Subject: Sheet router for our leased sign workshops

Hello,

We equip small sign workshops on lease and pay for every repair ourselves. We need a three-axis CNC gantry router for wood and acrylic sheet, 150 machines a year. We want to buy at about EUR 12,000 each.

The work area is 1220 x 2500 mm, and a full 1220 mm wide sheet must clamp along both long edges. Most work is cutting through sheet up to 18 mm. Blocks 50 mm thick must also pass under the raised cutter. The table has to bear 250 kg of stock, spread evenly. We need a 2.2 kW, 24,000 rpm spindle, 8 m/min along and across the table, and 200 N of cutting force. Inlaid letters have to fit, so positions must repeat within 0.2 mm.

Machines cut about six hours a day among wood dust and acrylic chips. The bay is 3.5 m long, and the door 2.0 m wide. The table should be 700 to 900 mm above the floor. Our lifting gear limits the machine to 850 kg. Supply is a 220 V single-phase socket, 25 A, and the machine should draw 3 kW at most.

After an emergency stop the spindle must be at rest within 5 s, the head must not sink, and releasing the button must not restart anything. One fitter with hand tools should change any motor, guide or electrical unit on site in half a day, using catalogue parts.

The maker is a general machinery builder. Its longest mill takes 3.2 m, and any special tooling must pay for itself within 300 machines.

Regards,
Head of equipment

## Design

**What the machine has to withstand**

The cutter sees 200 N in any horizontal direction. The table carries 2500 N. I estimate 107 kg for everything that travels along the table, 26 kg across it and 10 kg up and down. These loads are small, so stiffness, dust and repair decide most sizes.

**Fitting 2500 mm of travel into a 3.5 m bay**

1. *The gantry moves and the table stands still.* A 2.9 m table that travels 2.5 m sweeps 5.4 m, which the bay doesn't allow. The moving gantry keeps the machine 3052 mm long.

2. *One central screw drives the gantry.* Racks on both sides would need two pinions, with two motors or a cross shaft, and open teeth among the chips. One screw costs less and sits under the table. It needs a tie between the uprights, so a 120 x 40 mm tube passes through a 55 mm gap between base and bed. Laid flat, it bends about 0.02 mm under 200 N (FL³/48EI, 1337 mm span).

3. *The bed therefore rests on its four corner legs only.* Each bed beam is a 160 x 80 x 5 mm tube over a 2740 mm clear span. Half the stock, and the gantry with its head run to that side, bend it by about 0.4 mm if its ends are taken as free to turn. Rails and table sit on the same beams, so much of this sag is common to cutter and work.

**A table that holds a full sheet and stays light**

4. *Hollow extruded planks.* A solid aluminium plate of 1326 x 2900 x 25 mm would weigh 260 kg. Twelve planks and two edge strips, 20 mm thick, form 13 T-slots at 103 mm pitch. M8 bolts in the outer slots leave 1236 - 8 = 1228 mm between them, enough for the sheet. At 1800 planks a year, a die is reasonable tooling.

5. *Machined pads under the planks.* Seven pads are faced after welding, from the same datum as the rail seats. The weld distortion is cut away where it matters, and the 2900 mm frame fits the maker's mill.

**Driving and guiding in dust**

6. *Profile rails with wiped blocks on all axes.* The long rails lie on the outer faces of the bed, with the table's edge 6 mm beyond them, so most chips fall past. The cross rails and their screw sit inside the beam's open front, behind pleated covers.

7. *Lengthwise drive.* A 32 x 20 screw turns at 400 rpm at 8 m/min. With a 28 mm core it whirls near 780 rpm. A 10 mm lead would need 800 rpm and fail. The motor gives about 4 N m at that speed: 2π x 4 x 0.9 / 0.020 = 1130 N. Cutting takes 200 N, accelerating the gantry at 1 m/s² takes 107 N, and spinning up the screw takes the equivalent of about 190 N. Roughly half is left for friction and reserve.

8. *Cross drive.* A 25 x 10 screw and 1.5 N m at 800 rpm give 850 N, for 26 kg and the same cutting force.

9. *Vertical drive.* A 16 x 5 screw and 0.8 N m give 900 N against about 100 N of weight. That weight could turn the screw with 98 x 0.005 x 0.9 / 2π = 0.07 N m, so the motor has a power-off brake.

10. *Steppers, not servos.* They serve the price. A 200 N load turns the long axis's motor back by only about 0.005 mm of travel, given its 8.5 N m of holding torque. The cost is that a lost step goes unnoticed until the next homing.

**Carrying the cutter**

11. *Beam.* One 6063 extrusion, 204 x 115 mm, holds both rail lands, the screw channel and three closed cells. A welded steel beam would need more machining and add moving mass. The beam is dowelled on the right only. Its bolts have 0.9 mm of play either way, so the rails alone set the gantry's width.

12. *Uprights.* Each is an A356 sand casting, milled where it meets the guide blocks, the cross tube and the beam's seat. A solid plate blank would weigh 14 kg, and most of it would become chips.

13. *Vertical slide.* Four size 15 blocks stand 65 mm apart in height, with the cutter tip 226 mm below their middle. Under 200 N each takes about 200 x 226 / 65 / 2 + 50 = 400 N. That is light for the blocks, but this short wheelbase is the softest place in the head.

14. *Spindle.* It is a bought 80 mm water-cooled unit. An air-cooled one would blow dust about and draw it in. The price is two hoses and a separate chiller.

**Stopping safely, and leads that last**

15. *Stop circuit.* The button trips a safety relay at 24 V. The axis supply drops at once and the head brake grips. The inverter stays fed long enough to brake the spindle, and its contactor drops 5 s later. Resetting starts nothing until the operator homes the axes.

16. *Electrics.* They sit in a gasketed box behind the front panel, with a filtered fan. An enclosed main switch beside the mains inlet can be padlocked at off. With the plug as the only isolator, anyone could put the power back while a fitter works. The chiller has a plug of its own, which must be pulled as well. The lead from the inlet to the switch stays live until the machine's plug is out, so that plug is pulled before the inlet's panel comes off or the switch is opened. The leads and hoses for the gantry form a 25 mm bundle that passes one chain, the cross tube and the right upright. All but the cross drive's motor and switch leads go on through a second chain. Every end link clamps the bundle.

**How the pieces are made**

- Frame: S235 tube, sawn, drilled and welded. Pads are milled after stress relief.
- Table and beam: 6063 extrusions, anodised. The beam's rail seats are routed in one set-up.
- Uprights: sand castings with 1° draft and at least 3 mm of stock on the milled faces.
- Saddle, slide, housings and clamp: 6061 plate, milled. Bearing and nut seats are bored.
- Covers and hood: 1.5 and 2 mm steel, laser-cut, folded and powder-coated. Trays and control box: galvanised sheet.
- Bought: rails, screws, supports, couplings, motors, spindle, chains, pleated covers and electrical units.

**Assembly and repair**

1. Weld, relieve, mill and paint the frame.
2. Fit the long rails, then the screw, and shim its front support into line.
3. Slide the cross tube through the gap. Fit uprights, beam seats and the finished beam.
4. Add saddle, covers, vertical unit and spindle.
5. Fit trays, control box, chains and leads. Lay the planks from left to right, then close the panels.

Four screws release the hood, and two pinch screws free the spindle once its leads and hoses are off. The control box opens from the front. Every block has a grease nipple, and the long screw's nut is greased through a line to the cross tube's left end.

**Check against the brief**

- Work area and clamping: met, 1220 x 2500 mm, 1228 mm between bolts. A clamp does block the cutter where it sits.
- 18 mm sheet: met for reach and flute, with 7 mm between collet nut and sheet at 25 mm of cutter projection. The straight cutter supplied has 22 mm of flute. An engraving cutter's 12 mm would end 6 mm short of the full depth. Cutting right through also needs a sacrificial board under the sheet, or the cutter runs into the aluminium table. The model has no board yet, and its thickness and fixing are still to be worked out.
- 50 mm blocks: met, the tip rises 102 mm above the table.
- 250 kg of stock: to be tested for flatness.
- Spindle 2.2 kW, 24,000 rpm: met by the bought unit's rating, but the 3 kW limit below holds it to 1800 W in the heaviest cuts. Whether that is enough is still to be asked of the buyer.
- 8 m/min and 200 N: met by calculation on both axes.
- Repeat within 0.2 mm: to be tested. The slide and the beam's twist matter most.
- Six hours a day in dust: missed. There is no dust pick-up at the cutter. Wood dust harms the lungs and can catch fire, so a suction shoe round the cutter, slim enough to clear the uprights at both ends of the cross travel, with a hose to an extractor on a supply of its own, must be added before release. The cutter's axis comes within 59 mm of the uprights' inner faces there. Still to be worked out are how the shoe is held while the head rises and sinks, how the cutter is changed inside it, and how the hose follows all three axes. The model has no shoe, hose or extractor yet. How long guides, screws and covers last in the dust is to be tested.
- Bay and door: met, 3052 mm long and 1747 mm wide.
- Table height: met, 795 mm. The feet are plain plates, so an uneven floor needs packing.
- 850 kg: estimated 680 to 740 kg, to be weighed.
- Socket, 25 A: to be tested. Inlet, main switch and breaker are rated 25 A, but the inverter alone may draw 20 A at full output, and about 20 x 1800 / 2200 = 16 A with its limit set. The brief names one socket only, so outlets for the chiller and the extractor must be agreed with the workshops.
- 3 kW: not shown yet, even with the inverter's output limited to 1800 W. The inverter and two supplies are rated 2200 + 600 + 75 = 2875 W before losses, and the chiller, on a plug of its own, comes on top. At 90% efficiency the machine alone would draw 2875 / 0.9 = 3190 W. With the limit set it draws (1800 + 600 + 75) / 0.9 = 2750 W. That leaves 250 W for the chiller, which must therefore be a fan-cooled one without a compressor. The 90% is a guess, so the draw of machine and chiller together must be measured, and the inverter's limit lowered if it exceeds 3 kW. Nothing is left for the dust extractor; the buyer has yet to say whether it counts.
- Emergency stop: to be tested. I expect the spindle at rest in about 3 s. The same test must show that the head doesn't sink and that releasing the button restarts nothing.
- Half-day repairs: to be tested. The long axis's guide blocks are the slowest job, and its screw needs 2.7 m of free floor in front, which the bay doesn't have, so the machine must be moved out for that. One fitter can't do this with hand tools, so how it is moved on site stays open.
- EUR 12,000: not costed. The single central screw, the steppers and the welded frame serve it. Parts, machining and assembly must be priced before release.
- Tooling within 300 machines: not costed. It consists of extrusion dies and casting patterns, whose price must first be set against what they save over 300 machines.

design.py (build123d, millimetres) builds the pieces and their assembly, and ends with product, the parts list, where each made piece names the folder of its shop programs. Its other words: bodies: what moves as one, the first standing still; joins: how the copies of a body hold; joints: a tree, each at 0 in the pose drawn; couples: gears, screws, belts and cables; cables: drawn only; order: each copy with the way it comes from, and how far; show: about six seconds of the product at work; slings: cloth or cord fast to two bodies; carries: the load of its use; yearly: how many are made in a year; spec: the ratings, loads, sizes and flows of such a product; drives: what moves each axis; tools: tool points with their payload; unit: two parts of one bought reducer or screw; tolerances: datums, sizes and fits that matter, by piece. Part 1 of 5:

FILE: design.py
"""Three-axis moving-gantry sheet router: 1220 x 2500 work area, ball screws, profile rails, 2.2 kW spindle."""

import math
from types import SimpleNamespace as Sizes

from build123d import *


UP, DOWN = Vector(0, 0, 1), Vector(0, 0, -1)
RIGHT, LEFT = Vector(1, 0, 0), Vector(-1, 0, 0)
AFT, FORE = Vector(0, 1, 0), Vector(0, -1, 0)


def both(half, about=0):
    return (about - half, about + half)


def row(pitch, count, about=0):
    return tuple(about + pitch * (k - (count - 1) / 2) for k in range(count))


def spots(*axes):
    """Every point of a grid; each of x, y and z is one value or several."""
    xs, ys, zs = (a if isinstance(a, tuple) else (a,) for a in axes)
    return [Vector(x, y, z) for x in xs for y in ys for z in zs]


# ---------------------------------------------------------------- Standard parts
PITCH = {3: 0.5, 4: 0.7, 5: 0.8, 6: 1, 8: 1.25, 10: 1.5}
CLEARANCE = {3: 3.4, 4: 4.5, 5: 5.5, 6: 6.6, 8: 9, 10: 11}
COUNTERBORE = {4: 8, 5: 10, 6: 11, 8: 15, 10: 18}
CAP_HEAD = {3: (5.5, 2.5), 4: (7, 3), 5: (8.5, 4), 6: (10, 5), 8: (13, 6), 10: (16, 8)}  # ISO 4762: head, key
BUTTON_HEAD = {4: (7.6, 2.2, 2.5), 5: (9.5, 2.75, 3), 6: (10.5, 3.3, 4)}  # ISO 7380: head, height, key
DOWEL_D, DOWEL_L = 6, 20  # ISO 2338 m6 in H7
DOWEL_SLOT = 8  # H7 across and this long, for the second dowel of a blind pair
LEAD_IN = 0.5
DRILL_POINT = 118

# Profile guides HGR20 with HGH20CA and HGR15 with HGH15CA, each block with a grease nipple
GUIDE_20 = Sizes(w=20, h=17.5, pitch=60, screw=5, sink=8.5, height=30, gap=4.6, block_w=44, block_l=77.5, along=36, across=32, thread=6, nipple=12)
GUIDE_15 = Sizes(w=15, h=15, pitch=60, screw=4, sink=5.3, height=28, gap=4.3, block_w=34, block_l=61.4, along=26, across=26, thread=5, nipple=6)

# Ball screws with DIN 69051 nuts. From the fixed shoulder toward the motor: collar, support, spacer, locknut, tail
Y_SCREW = Sizes(d=32, lead=20, length=2597, journal=25, pitch=1.5, collar=9, support=42, locknut=18, nut_af=35, tail_d=20, tail=18, idle_d=25, idle_l=15,
                body=50, nut_l=80, flange=80, flange_t=12, flats=62, circle=65, bolt=8)
X_SCREW = Sizes(d=25, lead=10, length=1371, journal=20, pitch=1, collar=8, support=35, locknut=16, nut_af=30, tail_d=17, tail=19, idle_d=20, idle_l=12,
                body=40, nut_l=62, flange=62, flange_t=12, flats=48, circle=51, bolt=6)
Z_SCREW = Sizes(d=16, lead=5, length=224, journal=12, pitch=1, collar=3, support=27, locknut=8, nut_af=19, tail_d=10, tail=11, idle_d=10, idle_l=8,
                body=28, nut_l=50, flange=48, flange_t=10, flats=40, circle=38, bolt=5)
GREASE = Sizes(af=8, neck=4.5, head=6.5, l=12, sunk=6, angle=22.5, elbow=9, line=4)  # cone nipples DIN 71412, and their place on blocks and nuts
SUPPORT_SPACER = 3
SEAT_PLAY = 0.02  # a nut's body and a motor's or support's spigot are g6 in H7

# Screw supports BK25 / BF25, BK20 / BF20 and FK12, and the 6000 bearing
SUPPORT_25 = Sizes(w=106, centre=48, shoulder=70, crown_w=64, h=80, bolts=85, rows=22, bolt=10, grip=59, idle=30)
SUPPORT_20 = Sizes(w=88, centre=34, shoulder=50, crown_w=52, h=60, bolts=70, rows=19, bolt=8, grip=41.5, idle=26)
SUPPORT_12 = Sizes(spigot=36, flange=54, flats=44, flange_t=10, circle=44, bolt=4, grip=6)
FOOT_BEARING = Sizes(bore=10, ring=15.1, d=26, w=8)
BEARING_GRIP, BEARING_FLOAT = 0.01, 1  # an idle bearing is tight on its k5 journal and slides in its H7 seat

# Steppers NEMA 34 and NEMA 23, and their couplings
MOTOR_86 = Sizes(side=86, bolts=69.6, bolt=6, pilot=73, flange_t=10, shaft=14, shaft_l=37)
MOTOR_57 = Sizes(side=57, bolts=47.14, bolt=4, pilot=38.1, flange_t=5, shaft=8, shaft_l=20)
Y_MOTOR_L, X_MOTOR_L, Z_MOTOR_L, BRAKE_D, BRAKE_L = 118, 80, 76, 50, 32
LARGE_COUPLING, SMALL_COUPLING = Sizes(d=44, l=45), Sizes(d=25, l=26)

SWITCH = Sizes(side=18, l=34, holes=10.5, back=24, gap=2)  # inductive switch SN04, range 4 mm
FLAG = Sizes(l=80, w=20, t=2, holes=(8, 24))
Y_BUFFER, X_BUFFER = Sizes(d=25, l=12), Sizes(d=20, l=15)  # rubber, on M6 studs
Z_BUFFER = Sizes(d=20, l=15)  # polyurethane, on an M6 stud
STUD_L, SPACER_AF, SPACER_THREAD = 8, {5: 8, 6: 10}, 11  # hexagon spacers
CLINCH = Sizes(hole=5.4, shank=0.9, d=7.9, h=2)  # self-clinching nut M4
SHIM = Sizes(w=28, l=30, slot=11, t=1)  # cut in thicknesses from 0.1 to 2 and picked at assembly; drawn at the middle one
CHAIN = Sizes(w=52, h=36, inner_w=38, inner_h=29, end_l=50, screws=45, clamp_l=14)
BUNDLE_D, BUNDLE_BORE = 25, 26  # the whole bundle of leads, and the bush that it passes
GRIP_INSERTS = {"Cord grip": 16, "Loop grip": 18}  # each rubber insert has the size of the leads in it
GRIP_SQUEEZE = 0.4  # every cable clamp closes this far on its leads

# ---------------------------------------------------------------- Travels
Y_TRAVEL, X_TRAVEL = 2500, 1220
Z_DOWN, Z_UP = 80, 30  # the cutter's tip goes from 8 below the table's top to 102 above it
X_POSE = 80

# ---------------------------------------------------------------- Welded base and bed
FRAME_L, FRAME_X = 2900, 630
LEG_TUBE = Sizes(w=80, h=80, wall=5)
CORNER_WALL, COVER_SCREW = 6, 5  # every wall holds a thread of one diameter
TIE_TUBE = Sizes(w=60, h=40, wall=5)
BED_TUBE = Sizes(w=160, h=80, wall=5)
END_TUBE = Sizes(w=120, h=60, wall=5)
LEG = LEG_TUBE.w
LEG_X, SPAN, MID_Y = FRAME_X - LEG / 2, 2 * (FRAME_X - LEG), FRAME_L / 2
FOOT_L, FOOT_W, FOOT_T, FOOT_LAND = 125, 90, 10, 5
ANCHOR_D, ANCHOR_X = 14, 61
BASE_TOP, BED_BOTTOM = 555, 610
BED_TOP = BED_BOTTOM + BED_TUBE.w
TOP_RAIL_Z = BASE_TOP - LEG / 2
SIDE_TIE_L = (FRAME_L - 3 * LEG) / 2
MID_MEMBER_Z, TRAY_TIE_Z, FRONT_TIE_Z = 465, 338, 90
VENT_D = 5.5
BEARER_PITCH, BEARER_ROWS = 440, 7
BEARER_YS = row(BEARER_PITCH, BEARER_ROWS, MID_Y)
PAD_THICK, WELD_STOCK = 12, 3
RAIL_PAD_W, RAIL_PAD_T, RAIL_PAD_BAR, RAIL_LEDGE = 40, 9.5, 15, 3  # the rail stands on a ledge that is milled with its seat
TABLE_PAD = Sizes(l=1300, w=40, t=5)
Y_RAIL_Z, Y_RAIL_L, Y_RAIL_HOLES = 725, 2860, 48
RAIL_PAD_HOLES = Y_RAIL_HOLES // 2  # two pads lie end to end under each rail, with room for their welds between them
RAIL_PAD_PITCH = GUIDE_20.pitch * RAIL_PAD_HOLES
RAIL_PAD_L = Y_RAIL_L - RAIL_PAD_PITCH
Y_RAIL_X = FRAME_X + RAIL_PAD_T

# ---------------------------------------------------------------- Table
SLOT_PITCH, SLOTS, TABLE_W, TABLE_EDGE = 103, 13, 1326, 25
SLOT_XS = row(SLOT_PITCH, SLOTS)
SLOT_MOUTH, SLOT_W, SLOT_LIP, SLOT_UNDERCUT = 10, 18, 6, 7  # T-slot 10 with the undercut of DIN 650, for M8 nuts DIN 508
SLOT_GROOVE, SLOT_FLANGE = 11, 2  # the table's screws lie in a groove below the slot's floor
PLANK_TOP, PLANK_WALL, PLANK_WEB, PLANK_CELLS = 4, 3, 2.5, 3
PLANK_Z, TABLE_Z = BED_TOP + TABLE_PAD.t, BED_TOP + TABLE_EDGE
TABLE_T = TABLE_Z - PLANK_Z

# ---------------------------------------------------------------- Panels, aprons and switch panel
PANEL_T, PANEL_BOTTOM, PANEL_SPACER, PANEL_RETURN, PANEL_GAP = 1.5, 70, 40, 24, 1
PANEL_H, PANEL_Z = BASE_TOP - PANEL_BOTTOM, (BASE_TOP + PANEL_BOTTOM) / 2
PANEL_X = FRAME_X + PANEL_SPACER
PANEL_SCREW_ZS = both(TOP_RAIL_Z - PANEL_Z, PANEL_Z)
PANEL_END_SCREW, PANEL_MID_SCREW, COVER_HOLE = 50, 55, 6
SIDE_PANEL_L = MID_Y - PANEL_RETURN - 2 * PANEL_GAP
SIDE_PANEL_Y = PANEL_RETURN + PANEL_GAP + SIDE_PANEL_L / 2
FITTING_Z, EARTH_Y, INLET_Y, INLET_D = 240, 150, 260, 20
MAIN_SWITCH = Sizes(y=360, w=80, h=100, d=60, screws=(56, 112), entry=36, room=14, handle=44)
MAIN_SWITCH_SCREWS = spots(PANEL_X + PANEL_T, both(MAIN_SWITCH.screws[0] / 2, MAIN_SWITCH.y), both(MAIN_SWITCH.screws[1] / 2, FITTING_Z))
INLET_NUT_H, INLET_SHELL, MAINS_D = 5, Sizes(d=26, l=44, neck=18, room=28, thread=7), 11
UNION_YS, UNION_D, UNION_L, FLOW_SWITCH_L, NIPPLE_L, WATER_BORE = (330, 390), 14, 26, 70, 22, 5
APRON_T, APRON_DEPTH, APRON_LEDGE, APRON_SLOPE = 2, 60, 30, 30
APRON_BOTTOM, APRON_TOP, APRON_SPACER = 605, TABLE_Z - 2, 35
APRON_X = FRAME_X + APRON_SPACER
REAR_DROP = 15  # the rear apron lies below the T-slots, so that nuts and bolts slide in and chips out
APRON_EAR, APRON_SCREW_Y, APRON_SCREW_ZS = 20, 10, (635, 735)
PLATE_X, PLATE_Z, PLATE_W, PLATE_H, PLATE_T = 448, 691, 256, 156, 2
PLATE_SCREWS = spots((0, 120), 0, both(70))
PLATE_WINDOW = Sizes(x=60, w=112, h=124)
KEYPAD = Sizes(x=-68, w=78, h=140, t=12, screws=110, thread=10, lead=16)
BEZEL = Sizes(w=100, h=156, t=8, floor=1.5)
START_AT, STOP_AT, BUTTON_D = Vector(22, 0, 35), Vector(22, 0, -39), 22
FUSE_AT, SOCKET_AT, SOCKET_D = Vector(84, 0, 3), Vector(84, 0, -41), 12
PLATE_EARTH, TOOTHED_T = Vector(84, 0, 44), 0.6  # a flush clinch stud and its toothed washer
HANDSET = Sizes(y=-5, top=785, h=225, head_w=122, head_h=85, grip_w=100, t=40, magnet_d=30, magnet_t=4, magnets=spots(-13, row(45, 3, -100), 0))
HOOK = Sizes(below=27, d=8, neck=4, wall=2, head=2, lift=10, play=0.3)  # the handset hangs on a stud by a keyhole in its back

# ---------------------------------------------------------------- Gantry: its origin is the middle of the beam's front
GANTRY_Y, BEAM_Z = 2720, 1047
GANTRY = Vector(0, GANTRY_Y, BEAM_Z)
BEAM_L, BEAM_DEPTH, BEAM_ABOVE, BEAM_BELOW, BEAM_MOUTH, BEAM_EDGE = 1570, 115, 100, 104, 184, 4
RAIL_SEAT, RAIL_SHOULDER, CHANNEL_FLOOR, CHANNEL_W = 52, 2, 92, 92
BEAM_WALL, BEAM_LAND, BEAM_FLOOR, BEAM_BACK, BEAM_CORNER, FLOOR_STOCK = 6, 12, 12, 4, 16, 1
X_RAIL_Z, X_RAIL_L, X_RAIL_HOLES, X_BLOCK_X = 67, 1420, 23, 44
X_SCREW_Y = CHANNEL_FLOOR - SUPPORT_20.centre
X_SHOULDER = 677
X_FIXED_BOLTS = spots(both(SUPPORT_20.rows / 2, X_SHOULDER + X_SCREW.collar + X_SCREW.support / 2), CHANNEL_FLOOR, both(SUPPORT_20.bolts / 2))
X_IDLE_BOLTS = spots(X_SHOULDER - X_SCREW.length - SUPPORT_20.idle / 2, CHANNEL_FLOOR, both(SUPPORT_20.bolts / 2))
X_RAIL_SCREWS = spots(row(GUIDE_20.pitch, X_RAIL_HOLES), RAIL_SEAT, both(X_RAIL_Z))
X_HOUSING = Sizes(x=-40, l=56, above=32, below=43, behind=26, bolt_xs=(-12, 8), bolt_z=23, flag_x=17, flag_y=20)
X_SWITCH_AT = Vector(650, CHANNEL_FLOOR, X_HOUSING.above - SWITCH.gap)
X_SWITCH_SCREWS = spots(both(SWITCH.holes / 2, X_SWITCH_AT.X), CHANNEL_FLOOR, X_SWITCH_AT.Z - SWITCH.back)
X_SWITCH_HOLE = Vector(X_SWITCH_AT.X, CHANNEL_FLOOR, -22)
END_PLATE_T, END_PLATE_SINK = 12, 6.5
END_SCREWS = spots(0, RAIL_SEAT + BEAM_LAND / 2, both(88)) + spots(0, 105, both(90))
X_BUFFER_AT, X_BUFFER_SPACERS = Vector(0, 33, -34), (140, 115)  # they meet the ends of the nut housing
COVER_L, COVER_H, COVER_W, COVER_T, COVER_R, COVER_FLANGE = 153, 150, 108, 1.5, 12, 16
COVER_SCREWS = spots(0, both(28, X_SCREW_Y - 4), both(COVER_H / 2 + 9))
COVER_GROMMET = Vector(125, 0, -40)
BELLOWS_H, BELLOWS_DEPTH, BELLOWS_T, PLEATS = 180, 16, 0.4, 52
STRIP_T, ANGLE_T, ANGLE_TAB, ANGLE_SINK, BELLOWS_SCREW_Z = 4, 1.5, 14, 4, 30
TRAY_T = 2
X_TRAY = Sizes(l=1400, w=75, z=-57, flange=28, lip=25)
X_TRAY_SCREWS = spots(row(330, 5), BEAM_DEPTH, X_TRAY.z - 18)
X_CHAIN_Y, X_CHAIN_R = 154, 55

# Uprights: the origin is on the inner face, at the lower edge, under the beam's front
UPRIGHT_X, UPRIGHT_BOTTOM = Y_RAIL_X + GUIDE_20.height, 566
BEAM_SEAT = Sizes(x0=-22, x1=85, y=68, l=124, t=14, sink=8.5)
UPRIGHT_H = BEAM_Z - BEAM_BELOW - BEAM_SEAT.t - UPRIGHT_BOTTOM
UPRIGHT_T, UPRIGHT_COVER_T = 53, 2
UPRIGHT_OUTLINE = [(-120, 0), (72, 0), (152, 169), (128, UPRIGHT_H), (10, UPRIGHT_H), (-120, 206)]
UPRIGHT_WALL, UPRIGHT_FLOOR, UPRIGHT_TOP, UPRIGHT_GRIP, CAST_STOCK, DRAFT, CAST_FILLET = 9, 13, 16, 11, 3, 1, 4
Y_BLOCK_YS = (-70, 80)
SEAT_BOLTS, SEAT_DOWELS = spots((22, 42), both(34), 0), spots(32, both(14), 0)
BEAM_BOLTS, BEAM_DOWELS = spots((-11, 72), both(32), 0), spots(72, 0, 0)
BEAM_BOLT_HOLE = 9.8  # the beam is dowelled on the right only; on the left it finds its place within 0.9 either way
CABLE_WINDOW = Sizes(w=34, z0=5, z1=62, depth=24)
CABLE_NOTCH = Sizes(x=18, y0=118, y1=160, z0=248, z1=306)

# Cross tube and Y drive
CROSS_TUBE = Sizes(w=120, h=40, wall=5)
CROSS_Y, CROSS_Z = GANTRY_Y - 40, UPRIGHT_BOTTOM + CROSS_TUBE.h / 2
TUBE_END_T, TUBE_BOLT_Y, TUBE_BORE, BUSH_RIM = 17, 42, 30, Sizes(d=33, t=2)
TUBE_END_X = UPRIGHT_X - SHIM.t
TUBE_SLOT = Sizes(x=460, l=100, w=36, lining=2)
GREASE_HOLE, GREASE_POINT = Vector(-120, 6, CROSS_TUBE.h / 2), Vector(-635, CROSS_TUBE.w / 2, 0)  # the Y nut's grease line runs inside the tube between them
PAD_Z = BED_TOP - END_TUBE.h - PAD_THICK
Y_SCREW_Z, Y_SHOULDER, Y_NUT_Y = PAD_Z - SUPPORT_25.centre, 2701, CROSS_Y
Y_MOTOR_Y = BEARER_YS[-1] + END_TUBE.w / 2
Y_IDLE_Y = Y_SHOULDER - Y_SCREW.length - SUPPORT_25.idle / 2
DRIVE_PAD, IDLE_PAD = Sizes(w=136, l=END_TUBE.w), Sizes(w=120, l=50, t=PAD_THICK - SHIM.t)
Y_FIXED_BOLTS = spots(both(SUPPORT_25.bolts / 2), both(SUPPORT_25.rows / 2, Y_SHOULDER + Y_SCREW.collar + Y_SCREW.support / 2 - BEARER_YS[-1]), 0)
Y_BRACKET = Sizes(w=90, t=24, below=43, ear_w=132, ear_t=21, bolts=112, key_hole=9)
Y_HOUSING = Sizes(w=80, l=58, above=34, foot_w=126, foot_t=16, bolts=106, rows=(-44, -14), hole=7)
NUT_PAD = Sizes(w=130, l=60, t=9)
NUT_PAD_Z = CROSS_Z + CROSS_TUBE.h / 2
Y_HOUSING_DROP = Y_SCREW_Z - NUT_PAD_Z - NUT_PAD.t - SHIM.t
Y_SWITCH_AT = Vector(-SPAN / 2, 145, UPRIGHT_BOTTOM - SWITCH.gap)  # the cross tube passes over it
Y_BUFFER_SPACERS = (25, 65)
Y_CHAIN_X, Y_CHAIN_R, Y_CHAIN_FIXED, Y_CHAIN_MOVING = 250, 85, 1375, 5
Y_TRAY = Sizes(w=112, h=30, tab=30, tab_w=80, tab_screws=60, lap=14)
TIE_SCREW_X, TIE_SCREW_Y = Y_CHAIN_X - 40, 15

# ---------------------------------------------------------------- Carriage and slide: their origin is on the beam's front, behind the spindle
CARRIAGE = GANTRY + RIGHT * X_POSE
SADDLE = Sizes(w=170, h=180, front=-2, back=RAIL_SEAT - GUIDE_20.height, sink=9)
SADDLE_BOLT_X, SADDLE_BOLT_Z = 41, 28
Z_BASE = Sizes(w=173, t=24, bottom=-100, top=148, channel_w=54, floor=5, groove=2, sink=11)
Z_BASE_FRONT = SADDLE.front - Z_BASE.t
Z_RAIL_SEAT = Z_BASE_FRONT + Z_BASE.groove
Z_RAIL_X, Z_RAIL_L, Z_RAIL_HOLES, Z_RAIL_Z, Z_BLOCK_ZS = 62, 246, 4, 24, (14, 79)
Z_RAIL_SCREWS = spots(both(Z_RAIL_X), Z_RAIL_SEAT, row(GUIDE_15.pitch, Z_RAIL_HOLES, Z_RAIL_Z))
Z_SCREW_Y = -30
Z_SHOULDER = Z_BASE.top - SUPPORT_12.flange_t - Z_SCREW.collar
Z_MOUNT = Sizes(side=60, h=60, wing_w=112, wing_t=15, bolt_x=46, bolt_y=16, dowel_x=36, step=22, window_d=24, window_z=41)
Z_FOOT = Sizes(t=15, wing_w=86, tongue_w=46, front=-20, bolt_x=35, sink=6, seat=12, hole=21)
Z_PLATE = Sizes(w=164, t=15, bottom=-72, top=102, sink=7, flag_x=37, flag_z=72, back=Z_RAIL_SEAT - GUIDE_15.height)
Z_PLATE_FRONT = Z_PLATE.back - Z_PLATE.t
Z_HOUSING = Sizes(top=61, l=49, w=52, behind=19, bolt_x=19, bolt_zs=(22, 40), ear_x=-43, ear_y=-2, ear_r=6.5)
Z_BUFFER_AT, Z_BUFFER_SPACER = Vector(-33, -11, 0), 40  # on the nut housing's ear; they meet the motor mount and the foot
Z_SWITCH_AT = Vector(42, Z_PLATE_FRONT + SWITCH.gap, Z_BASE.top + Z_MOUNT.wing_t)
BRACKET = Sizes(w=100, t=2, z=105, rise=36, drop_y=119, end_y=186, screw_x=38, screw_z=129, notch_x=28, notch_y=100)
LOOP_BRACKET = Sizes(t=2, stem=44, bottom=170, reach=84, arm=24, screws=24, screw_z=180)
LOOP_GRIP, LOOP_TOP = Vector(57, Z_SCREW_Y + Z_MOUNT.side / 2, 217), 298  # where the spindle's leads are held, and how high they arch
X_CHAIN_TOP = X_TRAY.z + CHAIN.h + 2 * X_CHAIN_R
SPINDLE_Y = -120
SPINDLE = Sizes(d=80, l=187, bottom=-87, nose_d=62, nose_l=26, shaft_d=22, nut_d=34, nut_l=19, nut_z=-155, thread=25, thread_l=13)  # ER20, M25 x 1.5
CUTTER_D, CUTTER_L, CUTTER_OUT, CUTTER_FLUTE = 3.175, 45, 25, 22
CLAMP = Sizes(l=80, w=96, front=-48, chamfer=20, foot_w=146, foot_t=16, lug_w=30, lug_tip=-70, slit=2, pinch_y=-62, pinch_zs=(20, 60), bolt_x=64, bolt_zs=(15, 65), fillet=8.5)
CLAMP_EARTH = Vector(42, 42, CLAMP.l)
HOOD = Sizes(t=1.5, w=176, front=-195, face_w=80, front_bottom=-27, facet_bottom=-47, bottom=-102, toe=-120, back=-2, tail_z=123, tail=180, tail_top=258,
             top=328, roof_front=-115, roof_back=85, brow=298)
HOOD_SCREW_Y, HOOD_SCREW_ZS = -14, (-55, 110)
HOOD_VENTS = Sizes(l=120, w=4, pitch=10, count=7)

# ---------------------------------------------------------------- Control box: its origin is the middle of its back, inside
BOX_T, BOX_W, BOX_H, BOX_DEPTH, BOX_X, BOX_RIM_Y = 2, 880, 355, 178, 60, 10
BOX_RETURN, BOX_SEAM = 22, 0.5
BOX_BOTTOM = FRONT_TIE_Z + TIE_TUBE.h / 2
BOX_TOP = BOX_BOTTOM + BOX_H  # 10 below the cross member
BOX = Vector(BOX_X, BOX_RIM_Y + BOX_DEPTH - BOX_T, BOX_BOTTOM + BOX_H / 2)
BOX_BRACKET = Sizes(w=30, foot=32, h=42, screw_y=18, slot=12, slot_z=30)
LID = Sizes(t=1.5, w=BOX_W + 16, h=BOX_H - 2, screws=spots(row(270, 4), 0, both(BOX_H / 2 - 13)))
GASKET = Sizes(w=18, t=3, squeezed=2)
TRAY_Z = TRAY_TIE_Z + TIE_TUBE.h / 2 + TRAY_T
EAR_T = 3
INVERTER = Sizes(at=[(325, 0)], w=125, h=146, d=127, screws=(106, 158))  # 100 of air above and below it, 50 to the wall
RESISTOR = Sizes(at=[(238, -85)], w=30, h=100, d=20, screws=(0, 112))
DRIVER = Sizes(at=[(60, 78), (-10, 78), (-80, 78)], w=52, h=127, d=97, screws=(0, 139))
MOTOR_SUPPLY = Sizes(at=[(-350, 0)], w=115, h=215, d=50, screws=(0, 227))
MAINS_FILTER = Sizes(at=[(190, -85)], w=50, h=64, d=42, screws=(0, 76))
DIN_RAIL = Sizes(at=[(-55, -85)], l=410, w=35, h=7.5, t=1, screws=(394, 0))  # EN 60715 top hat rail
CONTROL_SUPPLY, SAFETY_RELAY = Sizes(x=-225, w=32, h=125, d=102), Sizes(x=-185, w=22.5, h=99, d=114)
AXIS_CONTACTOR, BRANCH_BREAKER = Sizes(x=-140, w=45, h=77, d=85), Sizes(x=-90, w=36, h=80, d=70)
TERMINALS, CONTACTOR, BREAKER = Sizes(x=-10, w=64, h=44, d=45), Sizes(x=58, w=57, h=85, d=95), Sizes(x=110, w=36, h=80, d=70)
WALL_UNITS = {"Inverter": INVERTER, "Braking resistor": RESISTOR, "Stepper driver": DRIVER, "Motor supply": MOTOR_SUPPLY, "Mains filter": MAINS_FILTER}
DIN_UNITS = {"Control supply": CONTROL_SUPPLY, "Safety relay": SAFETY_RELAY, "Axis contactor": AXIS_CONTACTOR, "Branch breaker": BRANCH_BREAKER,
             "Terminal block": TERMINALS, "Contactor": CONTACTOR, "Breaker": BREAKER}
FAN = Sizes(side=120, t=38, screws=105, hole=112, y=-76, z=-70)
EXIT_FILTER = Sizes(t=18, z=85)
BOARD = Sizes(x=-190, z=85, w=150, h=100, t=1.6, corner=2, screws=(140, 90), hole=3.2, standoff=8, standoff_d=4.2)
BOARD_PLUGS = {"supply": (-55, -41), "brake": (-37, -41), "inverter": (-8, -41), "probe": (22, -41), "flow": (38, -41), "handset": (-62, 5),
               "Y step": (-45, 41), "X step": (-20, 41), "Z step": (5, 41), "ready": (20, 41), "Y home": (66, 26), "X home": (66, 6), "Z home": (66, -14)}
TRAY_GROMMET, TOP_GROMMET, MAINS_GROMMET, SMALL_GROMMET = 48, 30, 25, 14
MAINS_GROMMET_WALL = 4.5  # it closes on the mains cable and the earth lead
TRAY_HOLE = Vector(Y_CHAIN_X - BOX_X, 0, TRAY_Z + CHAIN.h / 2 + 12 - BOX.Z)
TOP_HOLE = Vector(BOARD.x, -84, BOX_H / 2)
MAINS_HOLE = Vector(BREAKER.x, 0, -6)
CORD_GRIP = Sizes(x=BOX_X + TOP_HOLE.X, z=25, w=54, d=37, h=14, bore_y=22, screws=40)
BOX_EARTH = Vector(TERMINALS.x + 60, 0, -145)


# ================================================================ Features
def facing(spot, way, across=None):
    """A place at a spot, with its z along a way."""
    return Location(Plane(origin=spot, x_dir=across, z_dir=way))


def block(xs, ys, zs, mode=Mode.ADD):
    with Locations([(sum(xs) / 2, sum(ys) / 2, sum(zs) / 2)]):
        Box(*(abs(b - a) for a, b in (xs, ys, zs)), mode=mode)


def rod(d, z0, z1, mode=Mode.ADD):
    with Locations([(0, 0, (z0 + z1) / 2)]):
        Cylinder(d / 2, abs(z1 - z0), mode=mode)


def turned(*profile):
    """A solid of revolution about z through (diameter, z) corners."""
    corners = [(d / 2, z) for d, z in profile]
    ends = [(0, z) for r, z in (corners[-1], corners[0]) if r]
    with BuildPart() as solid:
        with BuildSketch(Plane.XZ):
            Polygon(*corners, *ends, align=None)
        revolve(axis=Axis.Z)
    return solid.part


def bore(places, into, *profile):
    """Round holes through (diameter, depth) corners."""
    cutter = turned(*profile)
    with Locations(*[facing(place, into) for place in places]):
        add(cutter, mode=Mode.SUBTRACT)


def drill_tip(d):
    return d / 2 / math.tan(math.radians(DRILL_POINT / 2))


def holes(places, into, d, depth):
    bore(places, into, (d, 0), (d, depth))


def counterbored(places, into, size, depth, sink):
    bore(places, into, (COUNTERBORE[size], 0), (COUNTERBORE[size], sink), (CLEARANCE[size], sink), (CLEARANCE[size], depth))


def tapped(places, into, size, depth):
    holes(places, into, size, depth)


def blind_tapped(places, into, size, depth):
    core, floor = size - PITCH[size], depth + 3 * PITCH[size]
    bore(places, into, (size, 0), (size, depth), (core, depth), (core, floor), (0, floor + drill_tip(core)))


def seat(places, into, d, depth):
    """H7 holes with a lead-in."""
    bore(places, into, (d + 2 * LEAD_IN, 0), (d, LEAD_IN), (d, depth))


def blind_dowel_holes(places, into, depth):
    core = DOWEL_D - 0.2
    bore(places, into, (DOWEL_D + 2 * LEAD_IN, 0), (DOWEL_D, LEAD_IN), (DOWEL_D, depth), (core, depth), (core, depth + 0.5), (0, depth + 0.5 + drill_tip(core)))


def dowel_slot(mouth, depth):
    """A blind slot with a lead-in, along the x of the plane at its mouth."""
    prism(mouth, slot(DOWEL_SLOT, DOWEL_D), 0, depth, Mode.SUBTRACT)
    extrude(mouth * slot(DOWEL_SLOT + 2 * LEAD_IN, DOWEL_D + 2 * LEAD_IN), amount=LEAD_IN, taper=45, mode=Mode.SUBTRACT)


def tube_section(w, h, wall):
    with BuildSketch() as section:
        RectangleRounded(w, h, 2 * wall)
        RectangleRounded(w - 2 * wall, h - 2 * wall, wall, mode=Mode.SUBTRACT)
    return section.sketch


def rounded(corners, radii):
    """A polygon whose corners each have a radius, or 0."""
    with BuildSketch() as shape:
        Polygon(*corners, align=None)
        for corner, radius in zip(corners, radii):
            if radius:
                fillet(shape.vertices().sort_by_distance((*corner, 0))[0], radius)
    return shape.sketch if shape.face().normal_at().Z > 0 else Sketch([-shape.face()])


def beside(line, distance, closed=False):
    """The corners of a line that runs at a distance to the left of a polyline."""
    points = [Vector(*p) for p in line]
    lefts = [UP.cross((b - a).normalized()) for a, b in zip(points, points[1:] + points[:closed])]
    pairs = zip(lefts[-1:] + lefts, lefts) if closed else zip(lefts[:1] + lefts, lefts + lefts[-1:])
    return [tuple(p + (a + b) * (distance / (1 + a.dot(b))))[:2] for p, (a, b) in zip(points, pairs)]


def folded(line, t, radii=None):
    """The section of bent sheet that lies to the left of a polyline. Inner radii are one thickness unless given."""
    points = [Vector(*p) for p in line]
    lefts = [(b - a).cross(c - b).Z > 0 for a, b, c in zip(points, points[1:], points[2:])]
    radii = radii or [t] * len(lefts)
    near = [0, *(r + t * left for r, left in zip(radii, lefts)), 0]
    far = [0, *(r + t * (not left) for r, left in zip(radii, lefts)), 0]
    return rounded(list(line) + beside(line, t)[::-1], near + far[::-1])


def prism(plane, sketch, start, end, mode=Mode.ADD):
    """A sketch on a plane, extruded between two distances along its normal."""
    extrude(plane.offset(start) * sketch, amount=end - start, dir=plane.z_dir, mode=mode)


def slot(length, width, angle=0, at=((0, 0),)):
    with BuildSketch() as shape:
        with Locations(*at):
            SlotOverall(length, width, rotation=angle)
    return shape.sketch


def oblong(w, h, radius, at=(0, 0)):
    with BuildSketch() as shape:
        with Locations([at]):
            RectangleRounded(w, h, radius)
    return shape.sketch


def moved(places, by):
    return [place + by for place in places]


def flange_spots(screw):
    """The six bolts of a ball nut; its flats face y."""
    return [RIGHT.rotate(Axis.Z, angle) * (screw.circle / 2) for angle in (0, 45, 135, 180, 225, 315)]


def motor_spots(motor):
    return spots(both(motor.bolts / 2), both(motor.bolts / 2), 0)


def support_spots():
    return [RIGHT.rotate(Axis.Z, angle) * (SUPPORT_12.circle / 2) for angle in (45, 135, 225, 315)]


def on(plane, places):
    return [plane.from_local_coords(place) for place in places]


def ear_spots(unit):
    """The screws of an electric unit on the control box's back."""
    across, up = (both(half / 2) if half else 0 for half in unit.screws)
    return [Vector(x, 0, z) + spot for x, z in unit.at for spot in spots(across, 0, up)]


# ================================================================ Welded base and bed
def make_foot():
    with BuildPart() as foot:
        prism(Plane.XY, oblong(FOOT_L, FOOT_W, 5, (FOOT_L / 2 - LEG / 2 - FOOT_LAND, 0)), 0, FOOT_T)
        holes(spots(ANCHOR_X, 0, 0), UP, ANCHOR_D, FOOT_T)
    return foot.part


def make_corner_leg():
    """Tapped on both sides, so that one leg serves all four corners."""
    heights = tuple(z - FOOT_T for z in PANEL_SCREW_ZS)
    with BuildPart() as leg:
        prism(Plane.XY, tube_section(LEG, LEG, CORNER_WALL), 0, BED_BOTTOM - FOOT_T)
        tapped(spots(0, -LEG / 2, heights), AFT, COVER_SCREW, CORNER_WALL)
        tapped(spots(LEG / 2, PANEL_END_SCREW - LEG / 2, heights), LEFT, COVER_SCREW, LEG)
        tapped(spots(0, LEG / 2, CROSS_Z - FOOT_T), FORE, 6, CORNER_WALL)
    return leg.part


def make_middle_leg():
    with BuildPart() as leg:
        prism(Plane.XY, tube_section(LEG, LEG, LEG_TUBE.wall), 0, BASE_TOP - LEG - FOOT_T)
        holes(spots(-LEG / 2, 0, 2 * LEG), RIGHT, VENT_D, LEG_TUBE.wall)
    return leg.part


def make_top_rail():
    switch = spots(-LEG / 2, both(SWITCH.holes / 2, MID_Y - Y_SWITCH_AT.Y), Y_SWITCH_AT.Z - SWITCH.back - TOP_RAIL_Z)
    with BuildPart() as rail:
        prism(Plane.XZ, tube_section(LEG, LEG, LEG_TUBE.wall), *both(MID_Y - LEG))
        tapped(spots(LEG / 2, both(PANEL_MID_SCREW), 0), LEFT, COVER_SCREW, LEG_TUBE.wall)
        tapped(switch, RIGHT, 3, LEG_TUBE.wall)
    return rail.part


def make_side_tie():
    with BuildPart() as tie:
        prism(Plane.XZ, tube_section(TIE_TUBE.h, TIE_TUBE.w, TIE_TUBE.wall), *both(SIDE_TIE_L / 2))
        tapped(spots(TIE_TUBE.h / 2, SIDE_TIE_L / 2 + LEG / 2 - PANEL_MID_SCREW, 0), LEFT, COVER_SCREW, TIE_TUBE.wall)
    return tie.part


CORD_GRIP_SCREWS = spots(both(CORD_GRIP.screws / 2, CORD_GRIP.x), LEG / 2, CORD_GRIP.z)
FRAME_EARTH = Vector(CORD_GRIP.x - CORD_GRIP.w, LEG / 2, 0)
BOX_BRACKETS = spots(both(TIE_SCREW_X), LEG, BOX_TOP)


def make_cross_member():
    with BuildPart() as member:
        prism(Plane.YZ, tube_section(LEG, LEG, LEG_TUBE.wall), *both(SPAN / 2))
        tapped(spots(0, -LEG / 2, 0), AFT, COVER_SCREW, LEG_TUBE.wall)
        tapped(moved(BOX_BRACKETS, Vector(0, -LEG / 2, BOX_BRACKET.slot_z - TOP_RAIL_Z)), FORE, COVER_SCREW, LEG_TUBE.wall)
        tapped(CORD_GRIP_SCREWS, FORE, 4, LEG_TUBE.wall)
        tapped([FRAME_EARTH], FORE, 5, LEG_TUBE.wall)
    return member.part


def make_cross_tie():
    with BuildPart() as tie:
        prism(Plane.YZ, tube_section(TIE_TUBE.w, TIE_TUBE.h, TIE_TUBE.wall), *both(SPAN / 2))
        tapped(spots(0, -TIE_TUBE.w / 2, 0), AFT, COVER_SCREW, TIE_TUBE.wall)
        tapped(spots(both(TIE_SCREW_X), both(TIE_SCREW_Y), TIE_TUBE.h / 2), DOWN, COVER_SCREW, TIE_TUBE.wall)
    return tie.part


def make_bed_beam():
    middle = BED_TOP - BED_TUBE.w / 2
    with BuildPart() as beam:
        prism(Plane.XZ, tube_section(BED_TUBE.h, BED_TUBE.w, BED_TUBE.wall), *both(MID_Y))
        tapped(spots(SLOT_XS[-1] - LEG_X, row(BEARER_PITCH, BEARER_ROWS), BED_TUBE.w / 2), DOWN, 5, BED_TUBE.wall + 1)
        tapped(spots(BED_TUBE.h / 2, both(MID_Y - APRON_SCREW_Y), tuple(z - middle for z in APRON_SCREW_ZS)), LEFT, COVER_SCREW, BED_TUBE.wall)
    return beam.part


def make_end_beam():
    with BuildPart() as beam:
        prism(Plane.YZ, tube_section(END_TUBE.w, END_TUBE.h, END_TUBE.wall), *both(SPAN / 2))
        tapped(spots(SLOT_XS[1:-1], 0, END_TUBE.h / 2), DOWN, 5, END_TUBE.wall)
    return beam.part


def make_bearer():
    with BuildPart() as bearer:
        prism(Plane.YZ, tube_section(TIE_TUBE.h, TIE_TUBE.w, TIE_TUBE.wall), *both(SPAN / 2))
        tapped(spots(SLOT_XS[1:-1], 0, TIE_TUBE.w / 2), DOWN, 5, TIE_TUBE.wall)
    return bearer.part


def make_rail_pad():
    with BuildPart() as pad:
        block((0, RAIL_PAD_T), both(RAIL_PAD_L / 2), both(RAIL_PAD_W / 2))
        block((RAIL_PAD_T, RAIL_PAD_T + RAIL_LEDGE), both(RAIL_PAD_L / 2), (-RAIL_PAD_W / 2, -GUIDE_20.w / 2))
        tapped(spots(RAIL_PAD_T, row(GUIDE_20.pitch, RAIL_PAD_HOLES), 0), LEFT, GUIDE_20.screw, RAIL_PAD_T)
    return pad.part


def make_table_pad():
    """Lies on a bearer or an end beam and over both bed beams; the planks rest on its milled top."""
    with BuildPart() as pad:
        block(both(TABLE_PAD.l / 2), both(TABLE_PAD.w / 2), (0, TABLE_PAD.t))
        holes(spots(SLOT_XS, 0, TABLE_PAD.t), DOWN, CLEARANCE[5], TABLE_PAD.t)
    return pad.part


def make_drive_pad():
    """Carries the BK25 support and the Y motor's bracket on one machined face."""
    with BuildPart() as pad:
        prism(Plane.XY, oblong(DRIVE_PAD.w, DRIVE_PAD.l, 5), 0, PAD_THICK)
        tapped(Y_FIXED_BOLTS, UP, SUPPORT_25.bolt, PAD_THICK)
        tapped(spots(both(Y_BRACKET.bolts / 2), DRIVE_PAD.l / 2 - Y_BRACKET.t / 2, 0), UP, 8, PAD_THICK)
    return pad.part


def make_idle_pad():
    """Carries the BF25 support on two shims."""
    with BuildPart() as pad:
        prism(Plane.XY, oblong(IDLE_PAD.w, IDLE_PAD.l, 5), 0, IDLE_PAD.t)
        tapped(spots(both(SUPPORT_25.bolts / 2), 0, 0), UP, SUPPORT_25.bolt, IDLE_PAD.t)
    return pad.part


def make_shim():
    """Slides round a slackened bolt; its slot opens toward -x."""
    with BuildPart() as shim:
        prism(Plane.XY, oblong(SHIM.l, SHIM.w, 2), 0, SHIM.t)
        prism(Plane.XY, slot(SHIM.l + SHIM.slot, SHIM.slot, at=[(-SHIM.l / 2, 0)]), 0, SHIM.t, Mode.SUBTRACT)
    return shim.part


# ================================================================ Table
def slot_wall():
    """One side of a T-slot as (across, up), from the table's top down to the groove in its floor."""
    lip, floor = TABLE_T - SLOT_LIP, TABLE_T - SLOT_LIP - SLOT_UNDERCUT
    return [(SLOT_MOUTH / 2, TABLE_T), (SLOT_MOUTH / 2, lip), (SLOT_W / 2, lip), (SLOT_W / 2, floor), (SLOT_GROOVE / 2, floor)]


def upper_flank(x):
    """The right half of the T-slot at x, downward; its flange lies on the neighbour's."""
    root, tip = SLOT_GROOVE / 2, SLOT_MOUTH / 2
    return [(x + u, z) for u, z in (*slot_wall(), (root, 2 * SLOT_FLANGE), (-tip, 2 * SLOT_FLANGE), (-tip, SLOT_FLANGE), (root, SLOT_FLANGE), (root, 0))]


def lower_flank(x):
    """The left half of the T-slot at x, upward; its flange lies on the table pads."""
    root, tip = SLOT_GROOVE / 2, SLOT_MOUTH / 2
    return [(x - u, z) for u, z in ((-tip, 0), (-tip, SLOT_FLANGE), (root, SLOT_FLANGE), *slot_wall()[::-1])]


def table_cells(x0, x1, count):
    width = (x1 - x0 - (count - 1) * PLANK_WEB) / count
    with BuildSketch() as cells:
        with Locations(*[(x, (TABLE_T - PLANK_TOP + PLANK_WEB) / 2) for x in row(width + PLANK_WEB, count, (x0 + x1) / 2)]):
            RectangleRounded(width, TABLE_T - PLANK_TOP - PLANK_WEB, 2)
    return cells.sketch


def table_profile(outline, cells, lower=(), upper=()):
    rows = row(BEARER_PITCH, BEARER_ROWS)
    with BuildPart() as profile:
        prism(Plane.XZ, rounded(outline, [1 if z == TABLE_T else 0 for x, z in outline]), *both(MID_Y))
        prism(Plane.XZ, cells, *both(MID_Y), Mode.SUBTRACT)
        holes(spots(lower, rows, SLOT_FLANGE) + spots(upper, rows, 2 * SLOT_FLANGE), DOWN, CLEARANCE[5], SLOT_FLANGE)
    return profile.part


STRIP_W = TABLE_W / 2 - SLOT_XS[-1]


def strip_edge(side):
    """The outer end of an edge strip, upward, with the lip that covers the table pads' ends."""
    return [(side * x, z) for x, z in ((STRIP_W - PLANK_WALL, 0), (STRIP_W - PLANK_WALL, -TABLE_PAD.t), (STRIP_W, -TABLE_PAD.t), (STRIP_W, TABLE_T))]


def make_plank():
    inside = SLOT_W / 2 + PLANK_WALL
    return table_profile(upper_flank(0) + lower_flank(SLOT_PITCH), table_cells(inside, SLOT_PITCH - inside, PLANK_CELLS), lower=(SLOT_PITCH,), upper=(0,))


def make_left_edge_strip():
    return table_profile(strip_edge(-1)[::-1] + lower_flank(0), table_cells(PLANK_WALL - STRIP_W, -SLOT_W / 2 - PLANK_WALL, 1), lower=(0,))


def make_right_edge_strip():
    return table_profile(upper_flank(0) + strip_edge(1), table_cells(SLOT_W / 2 + PLANK_WALL, STRIP_W - PLANK_WALL, 1), upper=(0,))


# ================================================================ Panels, aprons and control box
SIDE_PANEL_SCREWS = spots(0, (PANEL_END_SCREW - SIDE_PANEL_Y, MID_Y - PANEL_MID_SCREW - SIDE_PANEL_Y), both(TOP_RAIL_Z - PANEL_Z))
END_PANEL_SCREWS = spots(both(LEG_X), 0, both(TOP_RAIL_Z - PANEL_Z)) + spots(0, 0, TOP_RAIL_Z - PANEL_Z)


def channel(width, depth, t):
    """A U section, open toward +y, with the outside of its back on y = -t."""
    return folded([(-width / 2, depth - t), (-width / 2, -t), (width / 2, -t), (width / 2, depth - t)], t)


def tray(plane, w, h, depth, t):
    """A sheet folded up on four sides toward the plane's normal; the plane is the inside of its back."""
    prism(Plane(plane.origin, plane.x_dir, -plane.y_dir), channel(w, depth, t), *both(h / 2 - 2 * t))
    prism(Plane(plane.origin, plane.y_dir, plane.x_dir), channel(h, depth, t), *both(w / 2 - 2 * t))


def make_side_panel(fittings=()):
    with BuildPart() as panel:
        tray(Plane((0, 0, 0), AFT, LEFT), SIDE_PANEL_L, PANEL_H, PANEL_SPACER + PANEL_T - PANEL_GAP, PANEL_T)
        holes(SIDE_PANEL_SCREWS, RIGHT, COVER_HOLE, PANEL_T)
        for y, z, d in fittings:
            holes(spots(0, y - SIDE_PANEL_Y, z), RIGHT, d, PANEL_T)
    return panel.part


def make_inlet_panel():
    switch = [(MAIN_SWITCH.y, FITTING_Z - PANEL_Z, TOP_GROMMET)] + [(spot.Y, spot.Z - PANEL_Z, CLINCH.hole) for spot in MAIN_SWITCH_SCREWS]
    return make_side_panel([(EARTH_Y, FITTING_Z - PANEL_Z, CLEARANCE[6]), (INLET_Y, FITTING_Z - PANEL_Z, INLET_D + 0.5), *switch])


def make_water_panel():
    return make_side_panel([(y, PANEL_Z - FITTING_Z, UNION_D + 0.5) for y in UNION_YS])


def make_end_panel():
    with BuildPart() as panel:
        prism(Plane.XY, channel(2 * (PANEL_X + PANEL_T), PANEL_RETURN + PANEL_T, PANEL_T), *both(PANEL_H / 2))
        holes(END_PANEL_SCREWS, FORE, COVER_HOLE, PANEL_T)
    return panel.part


def apron_line():
    """The apron's outside as (y, z), from its upper edge; z = 0 is its underside."""
    top = APRON_TOP - APRON_BOTTOM
    knee = top - (APRON_DEPTH - APRON_LEDGE) * math.tan(math.radians(APRON_SLOPE))
    return [(-PANEL_GAP, top), (-APRON_LEDGE, top), (-APRON_DEPTH, knee), (-APRON_DEPTH, 0), (-APRON_LEDGE, 0)]


def make_rear_apron():
    with BuildPart() as apron:
        prism(Plane.YZ, folded(apron_line(), APRON_T), *both(APRON_X))
    return apron.part


KEYPAD_SCREWS = spots(KEYPAD.x, 0, both(KEYPAD.screws / 2))


def make_front_apron():
    middle = Vector(PLATE_X, -APRON_DEPTH, PLATE_Z - APRON_BOTTOM)
    with BuildPart() as apron:
        add(make_rear_apron())
        prism(Plane(middle, RIGHT, FORE), oblong(PLATE_WINDOW.w, PLATE_WINDOW.h, 8, (PLATE_WINDOW.x, 0)), -APRON_T, 0, Mode.SUBTRACT)
        holes(moved(PLATE_SCREWS, middle), AFT, CLINCH.hole, APRON_T)
        holes(moved(KEYPAD_SCREWS, middle), AFT, CLEARANCE[4], APRON_T)
        holes([middle + RIGHT * KEYPAD.x], AFT, KEYPAD.lead, APRON_T)
    return apron.part


def make_apron_end(drop=0):
    bottom = APRON_BOTTOM - drop
    line, ear = apron_line(), BED_TOP - bottom - 2
    corners = line[:4] + [(APRON_EAR, 0), (APRON_EAR, ear), (-PANEL_GAP, ear)]
    with BuildPart() as end:
        prism(Plane.YZ, rounded(corners, [0, 2 * APRON_T, 2 * APRON_T, 2 * APRON_T, 5, 5, 0]), 0, APRON_T)
        holes(spots(0, APRON_SCREW_Y, tuple(z - bottom for z in APRON_SCREW_ZS)), RIGHT, COVER_HOLE, APRON_T)
    return end.part


def make_rear_apron_end():
    return make_apron_end(REAR_DROP)


def make_switch_plate():
    with BuildPart() as plate:
        prism(Plane.XZ, oblong(PLATE_W, PLATE_H, 3), 0, PLATE_T)
        holes(PLATE_SCREWS + KEYPAD_SCREWS, FORE, CLEARANCE[4], PLATE_T)
        holes([RIGHT * KEYPAD.x], FORE, KEYPAD.lead, PLATE_T)
        holes([START_AT, STOP_AT], FORE, BUTTON_D + 0.3, PLATE_T)  # 22 mm pilot devices, EN 60947-5-1
        holes([FUSE_AT, SOCKET_AT], FORE, SOCKET_D + 0.3, PLATE_T)
        holes([PLATE_EARTH], FORE, 4, PLATE_T)
    return plate.part


BOX_UNIT_SCREWS = [spot for unit in WALL_UNITS.values() for spot in ear_spots(unit)]
BOX_WALL_SCREWS = BOX_UNIT_SCREWS + ear_spots(DIN_RAIL) + [BOX_EARTH]
BOX_TOP_SCREWS = moved(BOX_BRACKETS, AFT * BOX_BRACKET.screw_y - BOX)
BOX_BOTTOM_SCREWS = spots(both(TIE_SCREW_X, -BOX_X), TIE_TUBE.w / 2 + TIE_SCREW_Y - BOX.Y, BOX_T - BOX_H / 2)
BOARD_SCREWS = spots(both(BOARD.screws[0] / 2, BOARD.x), 0, both(BOARD.screws[1] / 2, BOARD.z))
FAN_AT, EXIT_AT = Vector(-BOX_W / 2, FAN.y, FAN.z), Vector(BOX_W / 2, FAN.y, EXIT_FILTER.z)
FAN_SCREWS, EXIT_SCREWS = (moved(spots(0, both(FAN.screws / 2), both(FAN.screws / 2)), middle) for middle in (FAN_AT, EXIT_AT))
BOX_RIM = FORE * (BOX_DEPTH - BOX_T)
TRAY_TAB_SCREWS = spots(both(Y_TRAY.tab_screws / 2), 0, 10 - Y_TRAY.tab)
Y_TRAY_AT = Vector(Y_CHAIN_X, BOX.Y + BOX_T, TRAY_Z)


def make_control_box():
    """The back is the mounting plate. The sides close over the top and the floor, whose returns take the lid's screws; sealant fills the four seams."""
    half_w, half_h, rim = BOX_W / 2, BOX_H / 2, BOX_RIM.Y
    upper = [(-BOX_T, half_h), (rim, half_h), (rim, half_h - BOX_RETURN)]
    with BuildPart() as box:
        tray(Plane.XZ, BOX_W, BOX_H, 3 * BOX_T, BOX_T)
        for line in (upper, [(y, -z) for y, z in upper[::-1]]):
            prism(Plane.YZ, folded(line, BOX_T), *both(half_w - BOX_T - BOX_SEAM))
        for side in both(1):
            block((side * half_w, side * (half_w - BOX_T)), (rim, -BOX_T), both(half_h))
        holes(BOX_WALL_SCREWS, AFT, CLINCH.hole, BOX_T)
        holes(moved(TRAY_TAB_SCREWS, Y_TRAY_AT - BOX), FORE, CLINCH.hole, BOX_T)
        holes(BOARD_SCREWS, AFT, BOARD.standoff_d, BOX_T)
        holes([TRAY_HOLE], AFT, TRAY_GROMMET, BOX_T)
        holes([MAINS_HOLE], AFT, MAINS_GROMMET, BOX_T)
        holes(BOX_TOP_SCREWS, DOWN, CLINCH.hole, BOX_T)
        holes([TOP_HOLE], DOWN, TOP_GROMMET, BOX_T)
        holes(BOX_BOTTOM_SCREWS, DOWN, COVER_HOLE, BOX_T)
        holes(moved(LID.screws, BOX_RIM), AFT, CLINCH.hole, BOX_T)
        for middle, screws, inward in ((FAN_AT, FAN_SCREWS, RIGHT), (EXIT_AT, EXIT_SCREWS, LEFT)):
            holes([middle], inward, FAN.hole, BOX_T)
            holes(screws, inward, CLINCH.hole, BOX_T)
    return box.part


def make_box_lid():
    """The origin is the middle of its inside."""
    with BuildPart() as lid:
        prism(Plane.XZ, oblong(LID.w, LID.h, 3), 0, LID.t)
        holes(LID.screws, FORE, CLEARANCE[5], LID.t)
    return lid.part


def make_box_bracket():
    """Ties the box's top to the cross member's back; its slot takes up the frame's error. The origin is its outer corner."""
    with BuildPart() as bracket:
        prism(Plane.YZ, folded([(0, BOX_BRACKET.h), (0, 0), (BOX_BRACKET.foot, 0)], BOX_T), *both(BOX_BRACKET.w / 2))
        prism(Plane.XZ, slot(BOX_BRACKET.slot, CLEARANCE[5], 90, [(0, BOX_BRACKET.slot_z)]), -BOX_T, 0, Mode.SUBTRACT)
        holes(spots(0, BOX_BRACKET.screw_y, 0), UP, CLEARANCE[5], BOX_T)
    return bracket.part

def make_interface_board():
    with BuildPart() as board:
        prism(Plane.XY, oblong(BOARD.w, BOARD.h, BOARD.corner), 0, BOARD.t)
        holes(spots(both(BOARD.screws[0] / 2), both(BOARD.screws[1] / 2), 0), UP, BOARD.hole, BOARD.t)
    return board.part


Y_TRAY_SCREWS = spots(TIE_SCREW_X - Y_CHAIN_X, tuple(y - Y_TRAY_AT.Y for y in (*both(TIE_SCREW_Y, MID_Y), FRAME_L - TIE_TUBE.w / 2 - TIE_SCREW_Y)), 0)
HOSE_HOLES = spots(-Y_TRAY.w / 2, tuple(y - Y_TRAY_AT.Y for y in UNION_YS), Y_TRAY.h / 2)


def make_y_front_tray():
    """Leads from the control box to the chain's fixed end; the origin is on the box's back."""
    with BuildPart() as trough:
        prism(Plane.XZ, channel(Y_TRAY.w, Y_TRAY.h, TRAY_T), -Y_TRAY_SCREWS[0].Y - Y_TRAY.lap, -10 * TRAY_T)
        prism(Plane.YZ, folded([(10 * TRAY_T, 0), (0, 0), (0, -Y_TRAY.tab)], TRAY_T), *both(Y_TRAY.tab_w / 2))
        holes(TRAY_TAB_SCREWS, AFT, CLEARANCE[4], TRAY_T)
        holes(Y_TRAY_SCREWS[:1], DOWN, COVER_HOLE, TRAY_T)
        holes(spots(both(CHAIN.screws / 2), Y_CHAIN_FIXED - Y_TRAY_AT.Y, 0), DOWN, CLINCH.hole, TRAY_T)
        holes(HOSE_HOLES, RIGHT, SMALL_GROMMET, TRAY_T)
    return trough.part


def make_y_rear_tray():
    """The chain lies down in it; it shares the front tray's origin."""
    with BuildPart() as trough:
        prism(Plane.XZ, channel(Y_TRAY.w, Y_TRAY.h, TRAY_T), -Y_TRAY_SCREWS[2].Y - Y_TRAY.lap, Y_TRAY.lap - Y_TRAY_SCREWS[1].Y)
        holes(Y_TRAY_SCREWS[1:], DOWN, COVER_HOLE, TRAY_T)
    return trough.part


# ================================================================ Y drive and cross tube
def tee(w, top, bottom, foot_w, foot_t, radius=11):
    """A block on a wider foot, as (across, up)."""
    half = [(foot_w / 2, bottom), (foot_w / 2, bottom + foot_t), (w / 2, bottom + foot_t), (w / 2, top)]
    return rounded(half + [(-x, z) for x, z in half[::-1]], [1, 1, radius, 4, 4, radius, 1, 1])


Y_BRACKET_BOLTS = spots(both(Y_BRACKET.bolts / 2), -Y_BRACKET.t / 2, SUPPORT_25.centre - Y_BRACKET.ear_t)
Y_HOUSING_BOLTS = spots(both(Y_HOUSING.bolts / 2), Y_HOUSING.rows, 0)


def make_y_motor_bracket():
    """Hangs under the drive pad; the origin is the middle of the NEMA 34 face."""
    with BuildPart() as bracket:
        prism(Plane((0, 0, 0), RIGHT, AFT), tee(Y_BRACKET.w, Y_BRACKET.below, -SUPPORT_25.centre, Y_BRACKET.ear_w, Y_BRACKET.ear_t, 4.5), -Y_BRACKET.t, 0)
        seat(spots(0, 0, 0), FORE, MOTOR_86.pilot, Y_BRACKET.t)
        blind_tapped(on(Plane.XZ, motor_spots(MOTOR_86)), FORE, MOTOR_86.bolt, 13)
        holes(Y_BRACKET_BOLTS, UP, CLEARANCE[8], Y_BRACKET.ear_t)
        holes(spots(0, -Y_BRACKET.t * 2 / 3, -Y_BRACKET.below), UP, Y_BRACKET.key_hole, Y_BRACKET.below)  # key hole for the coupling
    return bracket.part


def make_y_nut_housing():
    """Bolted on the nut pad over shims, where the screw wants it; the origin is the middle of the face for the nut's flange."""
    foot = UP * (Y_HOUSING.foot_t - Y_HOUSING_DROP)
    with BuildPart() as housing:
        prism(Plane.XZ, tee(Y_HOUSING.w, Y_HOUSING.above, -Y_HOUSING_DROP, Y_HOUSING.foot_w, Y_HOUSING.foot_t, 6.5), 0, Y_HOUSING.l)
        seat(spots(0, 0, 0), FORE, Y_SCREW.body, Y_HOUSING.l)
        blind_tapped(on(Plane.XZ, flange_spots(Y_SCREW)), FORE, Y_SCREW.bolt, 16)
        holes(moved(Y_HOUSING_BOLTS, foot), DOWN, Y_HOUSING.hole, Y_HOUSING.foot_t)
    return housing.part


def make_cross_tube():
    with BuildPart() as tube:
        prism(Plane.YZ, tube_section(CROSS_TUBE.w, CROSS_TUBE.h, CROSS_TUBE.wall), *both(TUBE_END_X - TUBE_END_T))
        prism(Plane.XY, slot(TUBE_SLOT.l, TUBE_SLOT.w, at=[(TUBE_SLOT.x, 0)]), -CROSS_TUBE.h / 2, 0, Mode.SUBTRACT)
        tapped(spots(both(CHAIN.screws / 2, Y_CHAIN_X), Y_CHAIN_MOVING, -CROSS_TUBE.h / 2), UP, 4, CROSS_TUBE.wall)
        holes([GREASE_HOLE], DOWN, SMALL_GROMMET, CROSS_TUBE.wall)
        tapped([GREASE_POINT], FORE, 8, CROSS_TUBE.wall)
    return tube.part


def make_nut_pad():
    """Welded on the cross tube and then faced; the origin is under the face for the nut's flange."""
    top = UP * NUT_PAD.t
    with BuildPart() as pad:
        prism(Plane.XY, oblong(NUT_PAD.w, NUT_PAD.l, 5, (0, -Y_HOUSING.l / 2)), 0, NUT_PAD.t)
        tapped(moved(Y_HOUSING_BOLTS, top), DOWN, 6, NUT_PAD.t)
    return pad.part


def make_tube_end():
    """The origin is the middle of its outer face; shims fill the gap from there to the upright."""
    with BuildPart() as end:
        prism(Plane.YZ, oblong(CROSS_TUBE.w, CROSS_TUBE.h, 2 * CROSS_TUBE.wall), -TUBE_END_T, 0)
        bore(spots(0, 0, 0), LEFT, (BUSH_RIM.d, 0), (BUSH_RIM.d, BUSH_RIM.t), (TUBE_BORE, BUSH_RIM.t), (TUBE_BORE, TUBE_END_T))
        tapped(spots(0, both(TUBE_BOLT_Y), 0), LEFT, 10, TUBE_END_T)
    return end.part


# ================================================================ Uprights
Y_BLOCK_SCREWS = [spot for y in Y_BLOCK_YS for spot in spots(0, both(GUIDE_20.along / 2, y), both(GUIDE_20.across / 2, Y_RAIL_Z - UPRIGHT_BOTTOM))]
TUBE_BOLTS = spots(0, both(TUBE_BOLT_Y, CROSS_Y - GANTRY_Y), CROSS_TUBE.h / 2)
UPRIGHT_HEAD = Vector(0, BEAM_SEAT.y, UPRIGHT_H)


def upright_cover_screws():
    """On the middle of the rim: near the four lower corners, and near the top of the two upper edges."""
    low_front, low_back, knee, top_back, top_front, shin = (Vector(UPRIGHT_T, *p) for p in beside(UPRIGHT_OUTLINE, (UPRIGHT_WALL + 1) / 2, closed=True))
    return [a + (b - a).normalized() * 24 for a, b in ((low_front, shin), (low_back, knee), (knee, top_back), (top_back, knee), (top_front, shin), (shin, low_front))]
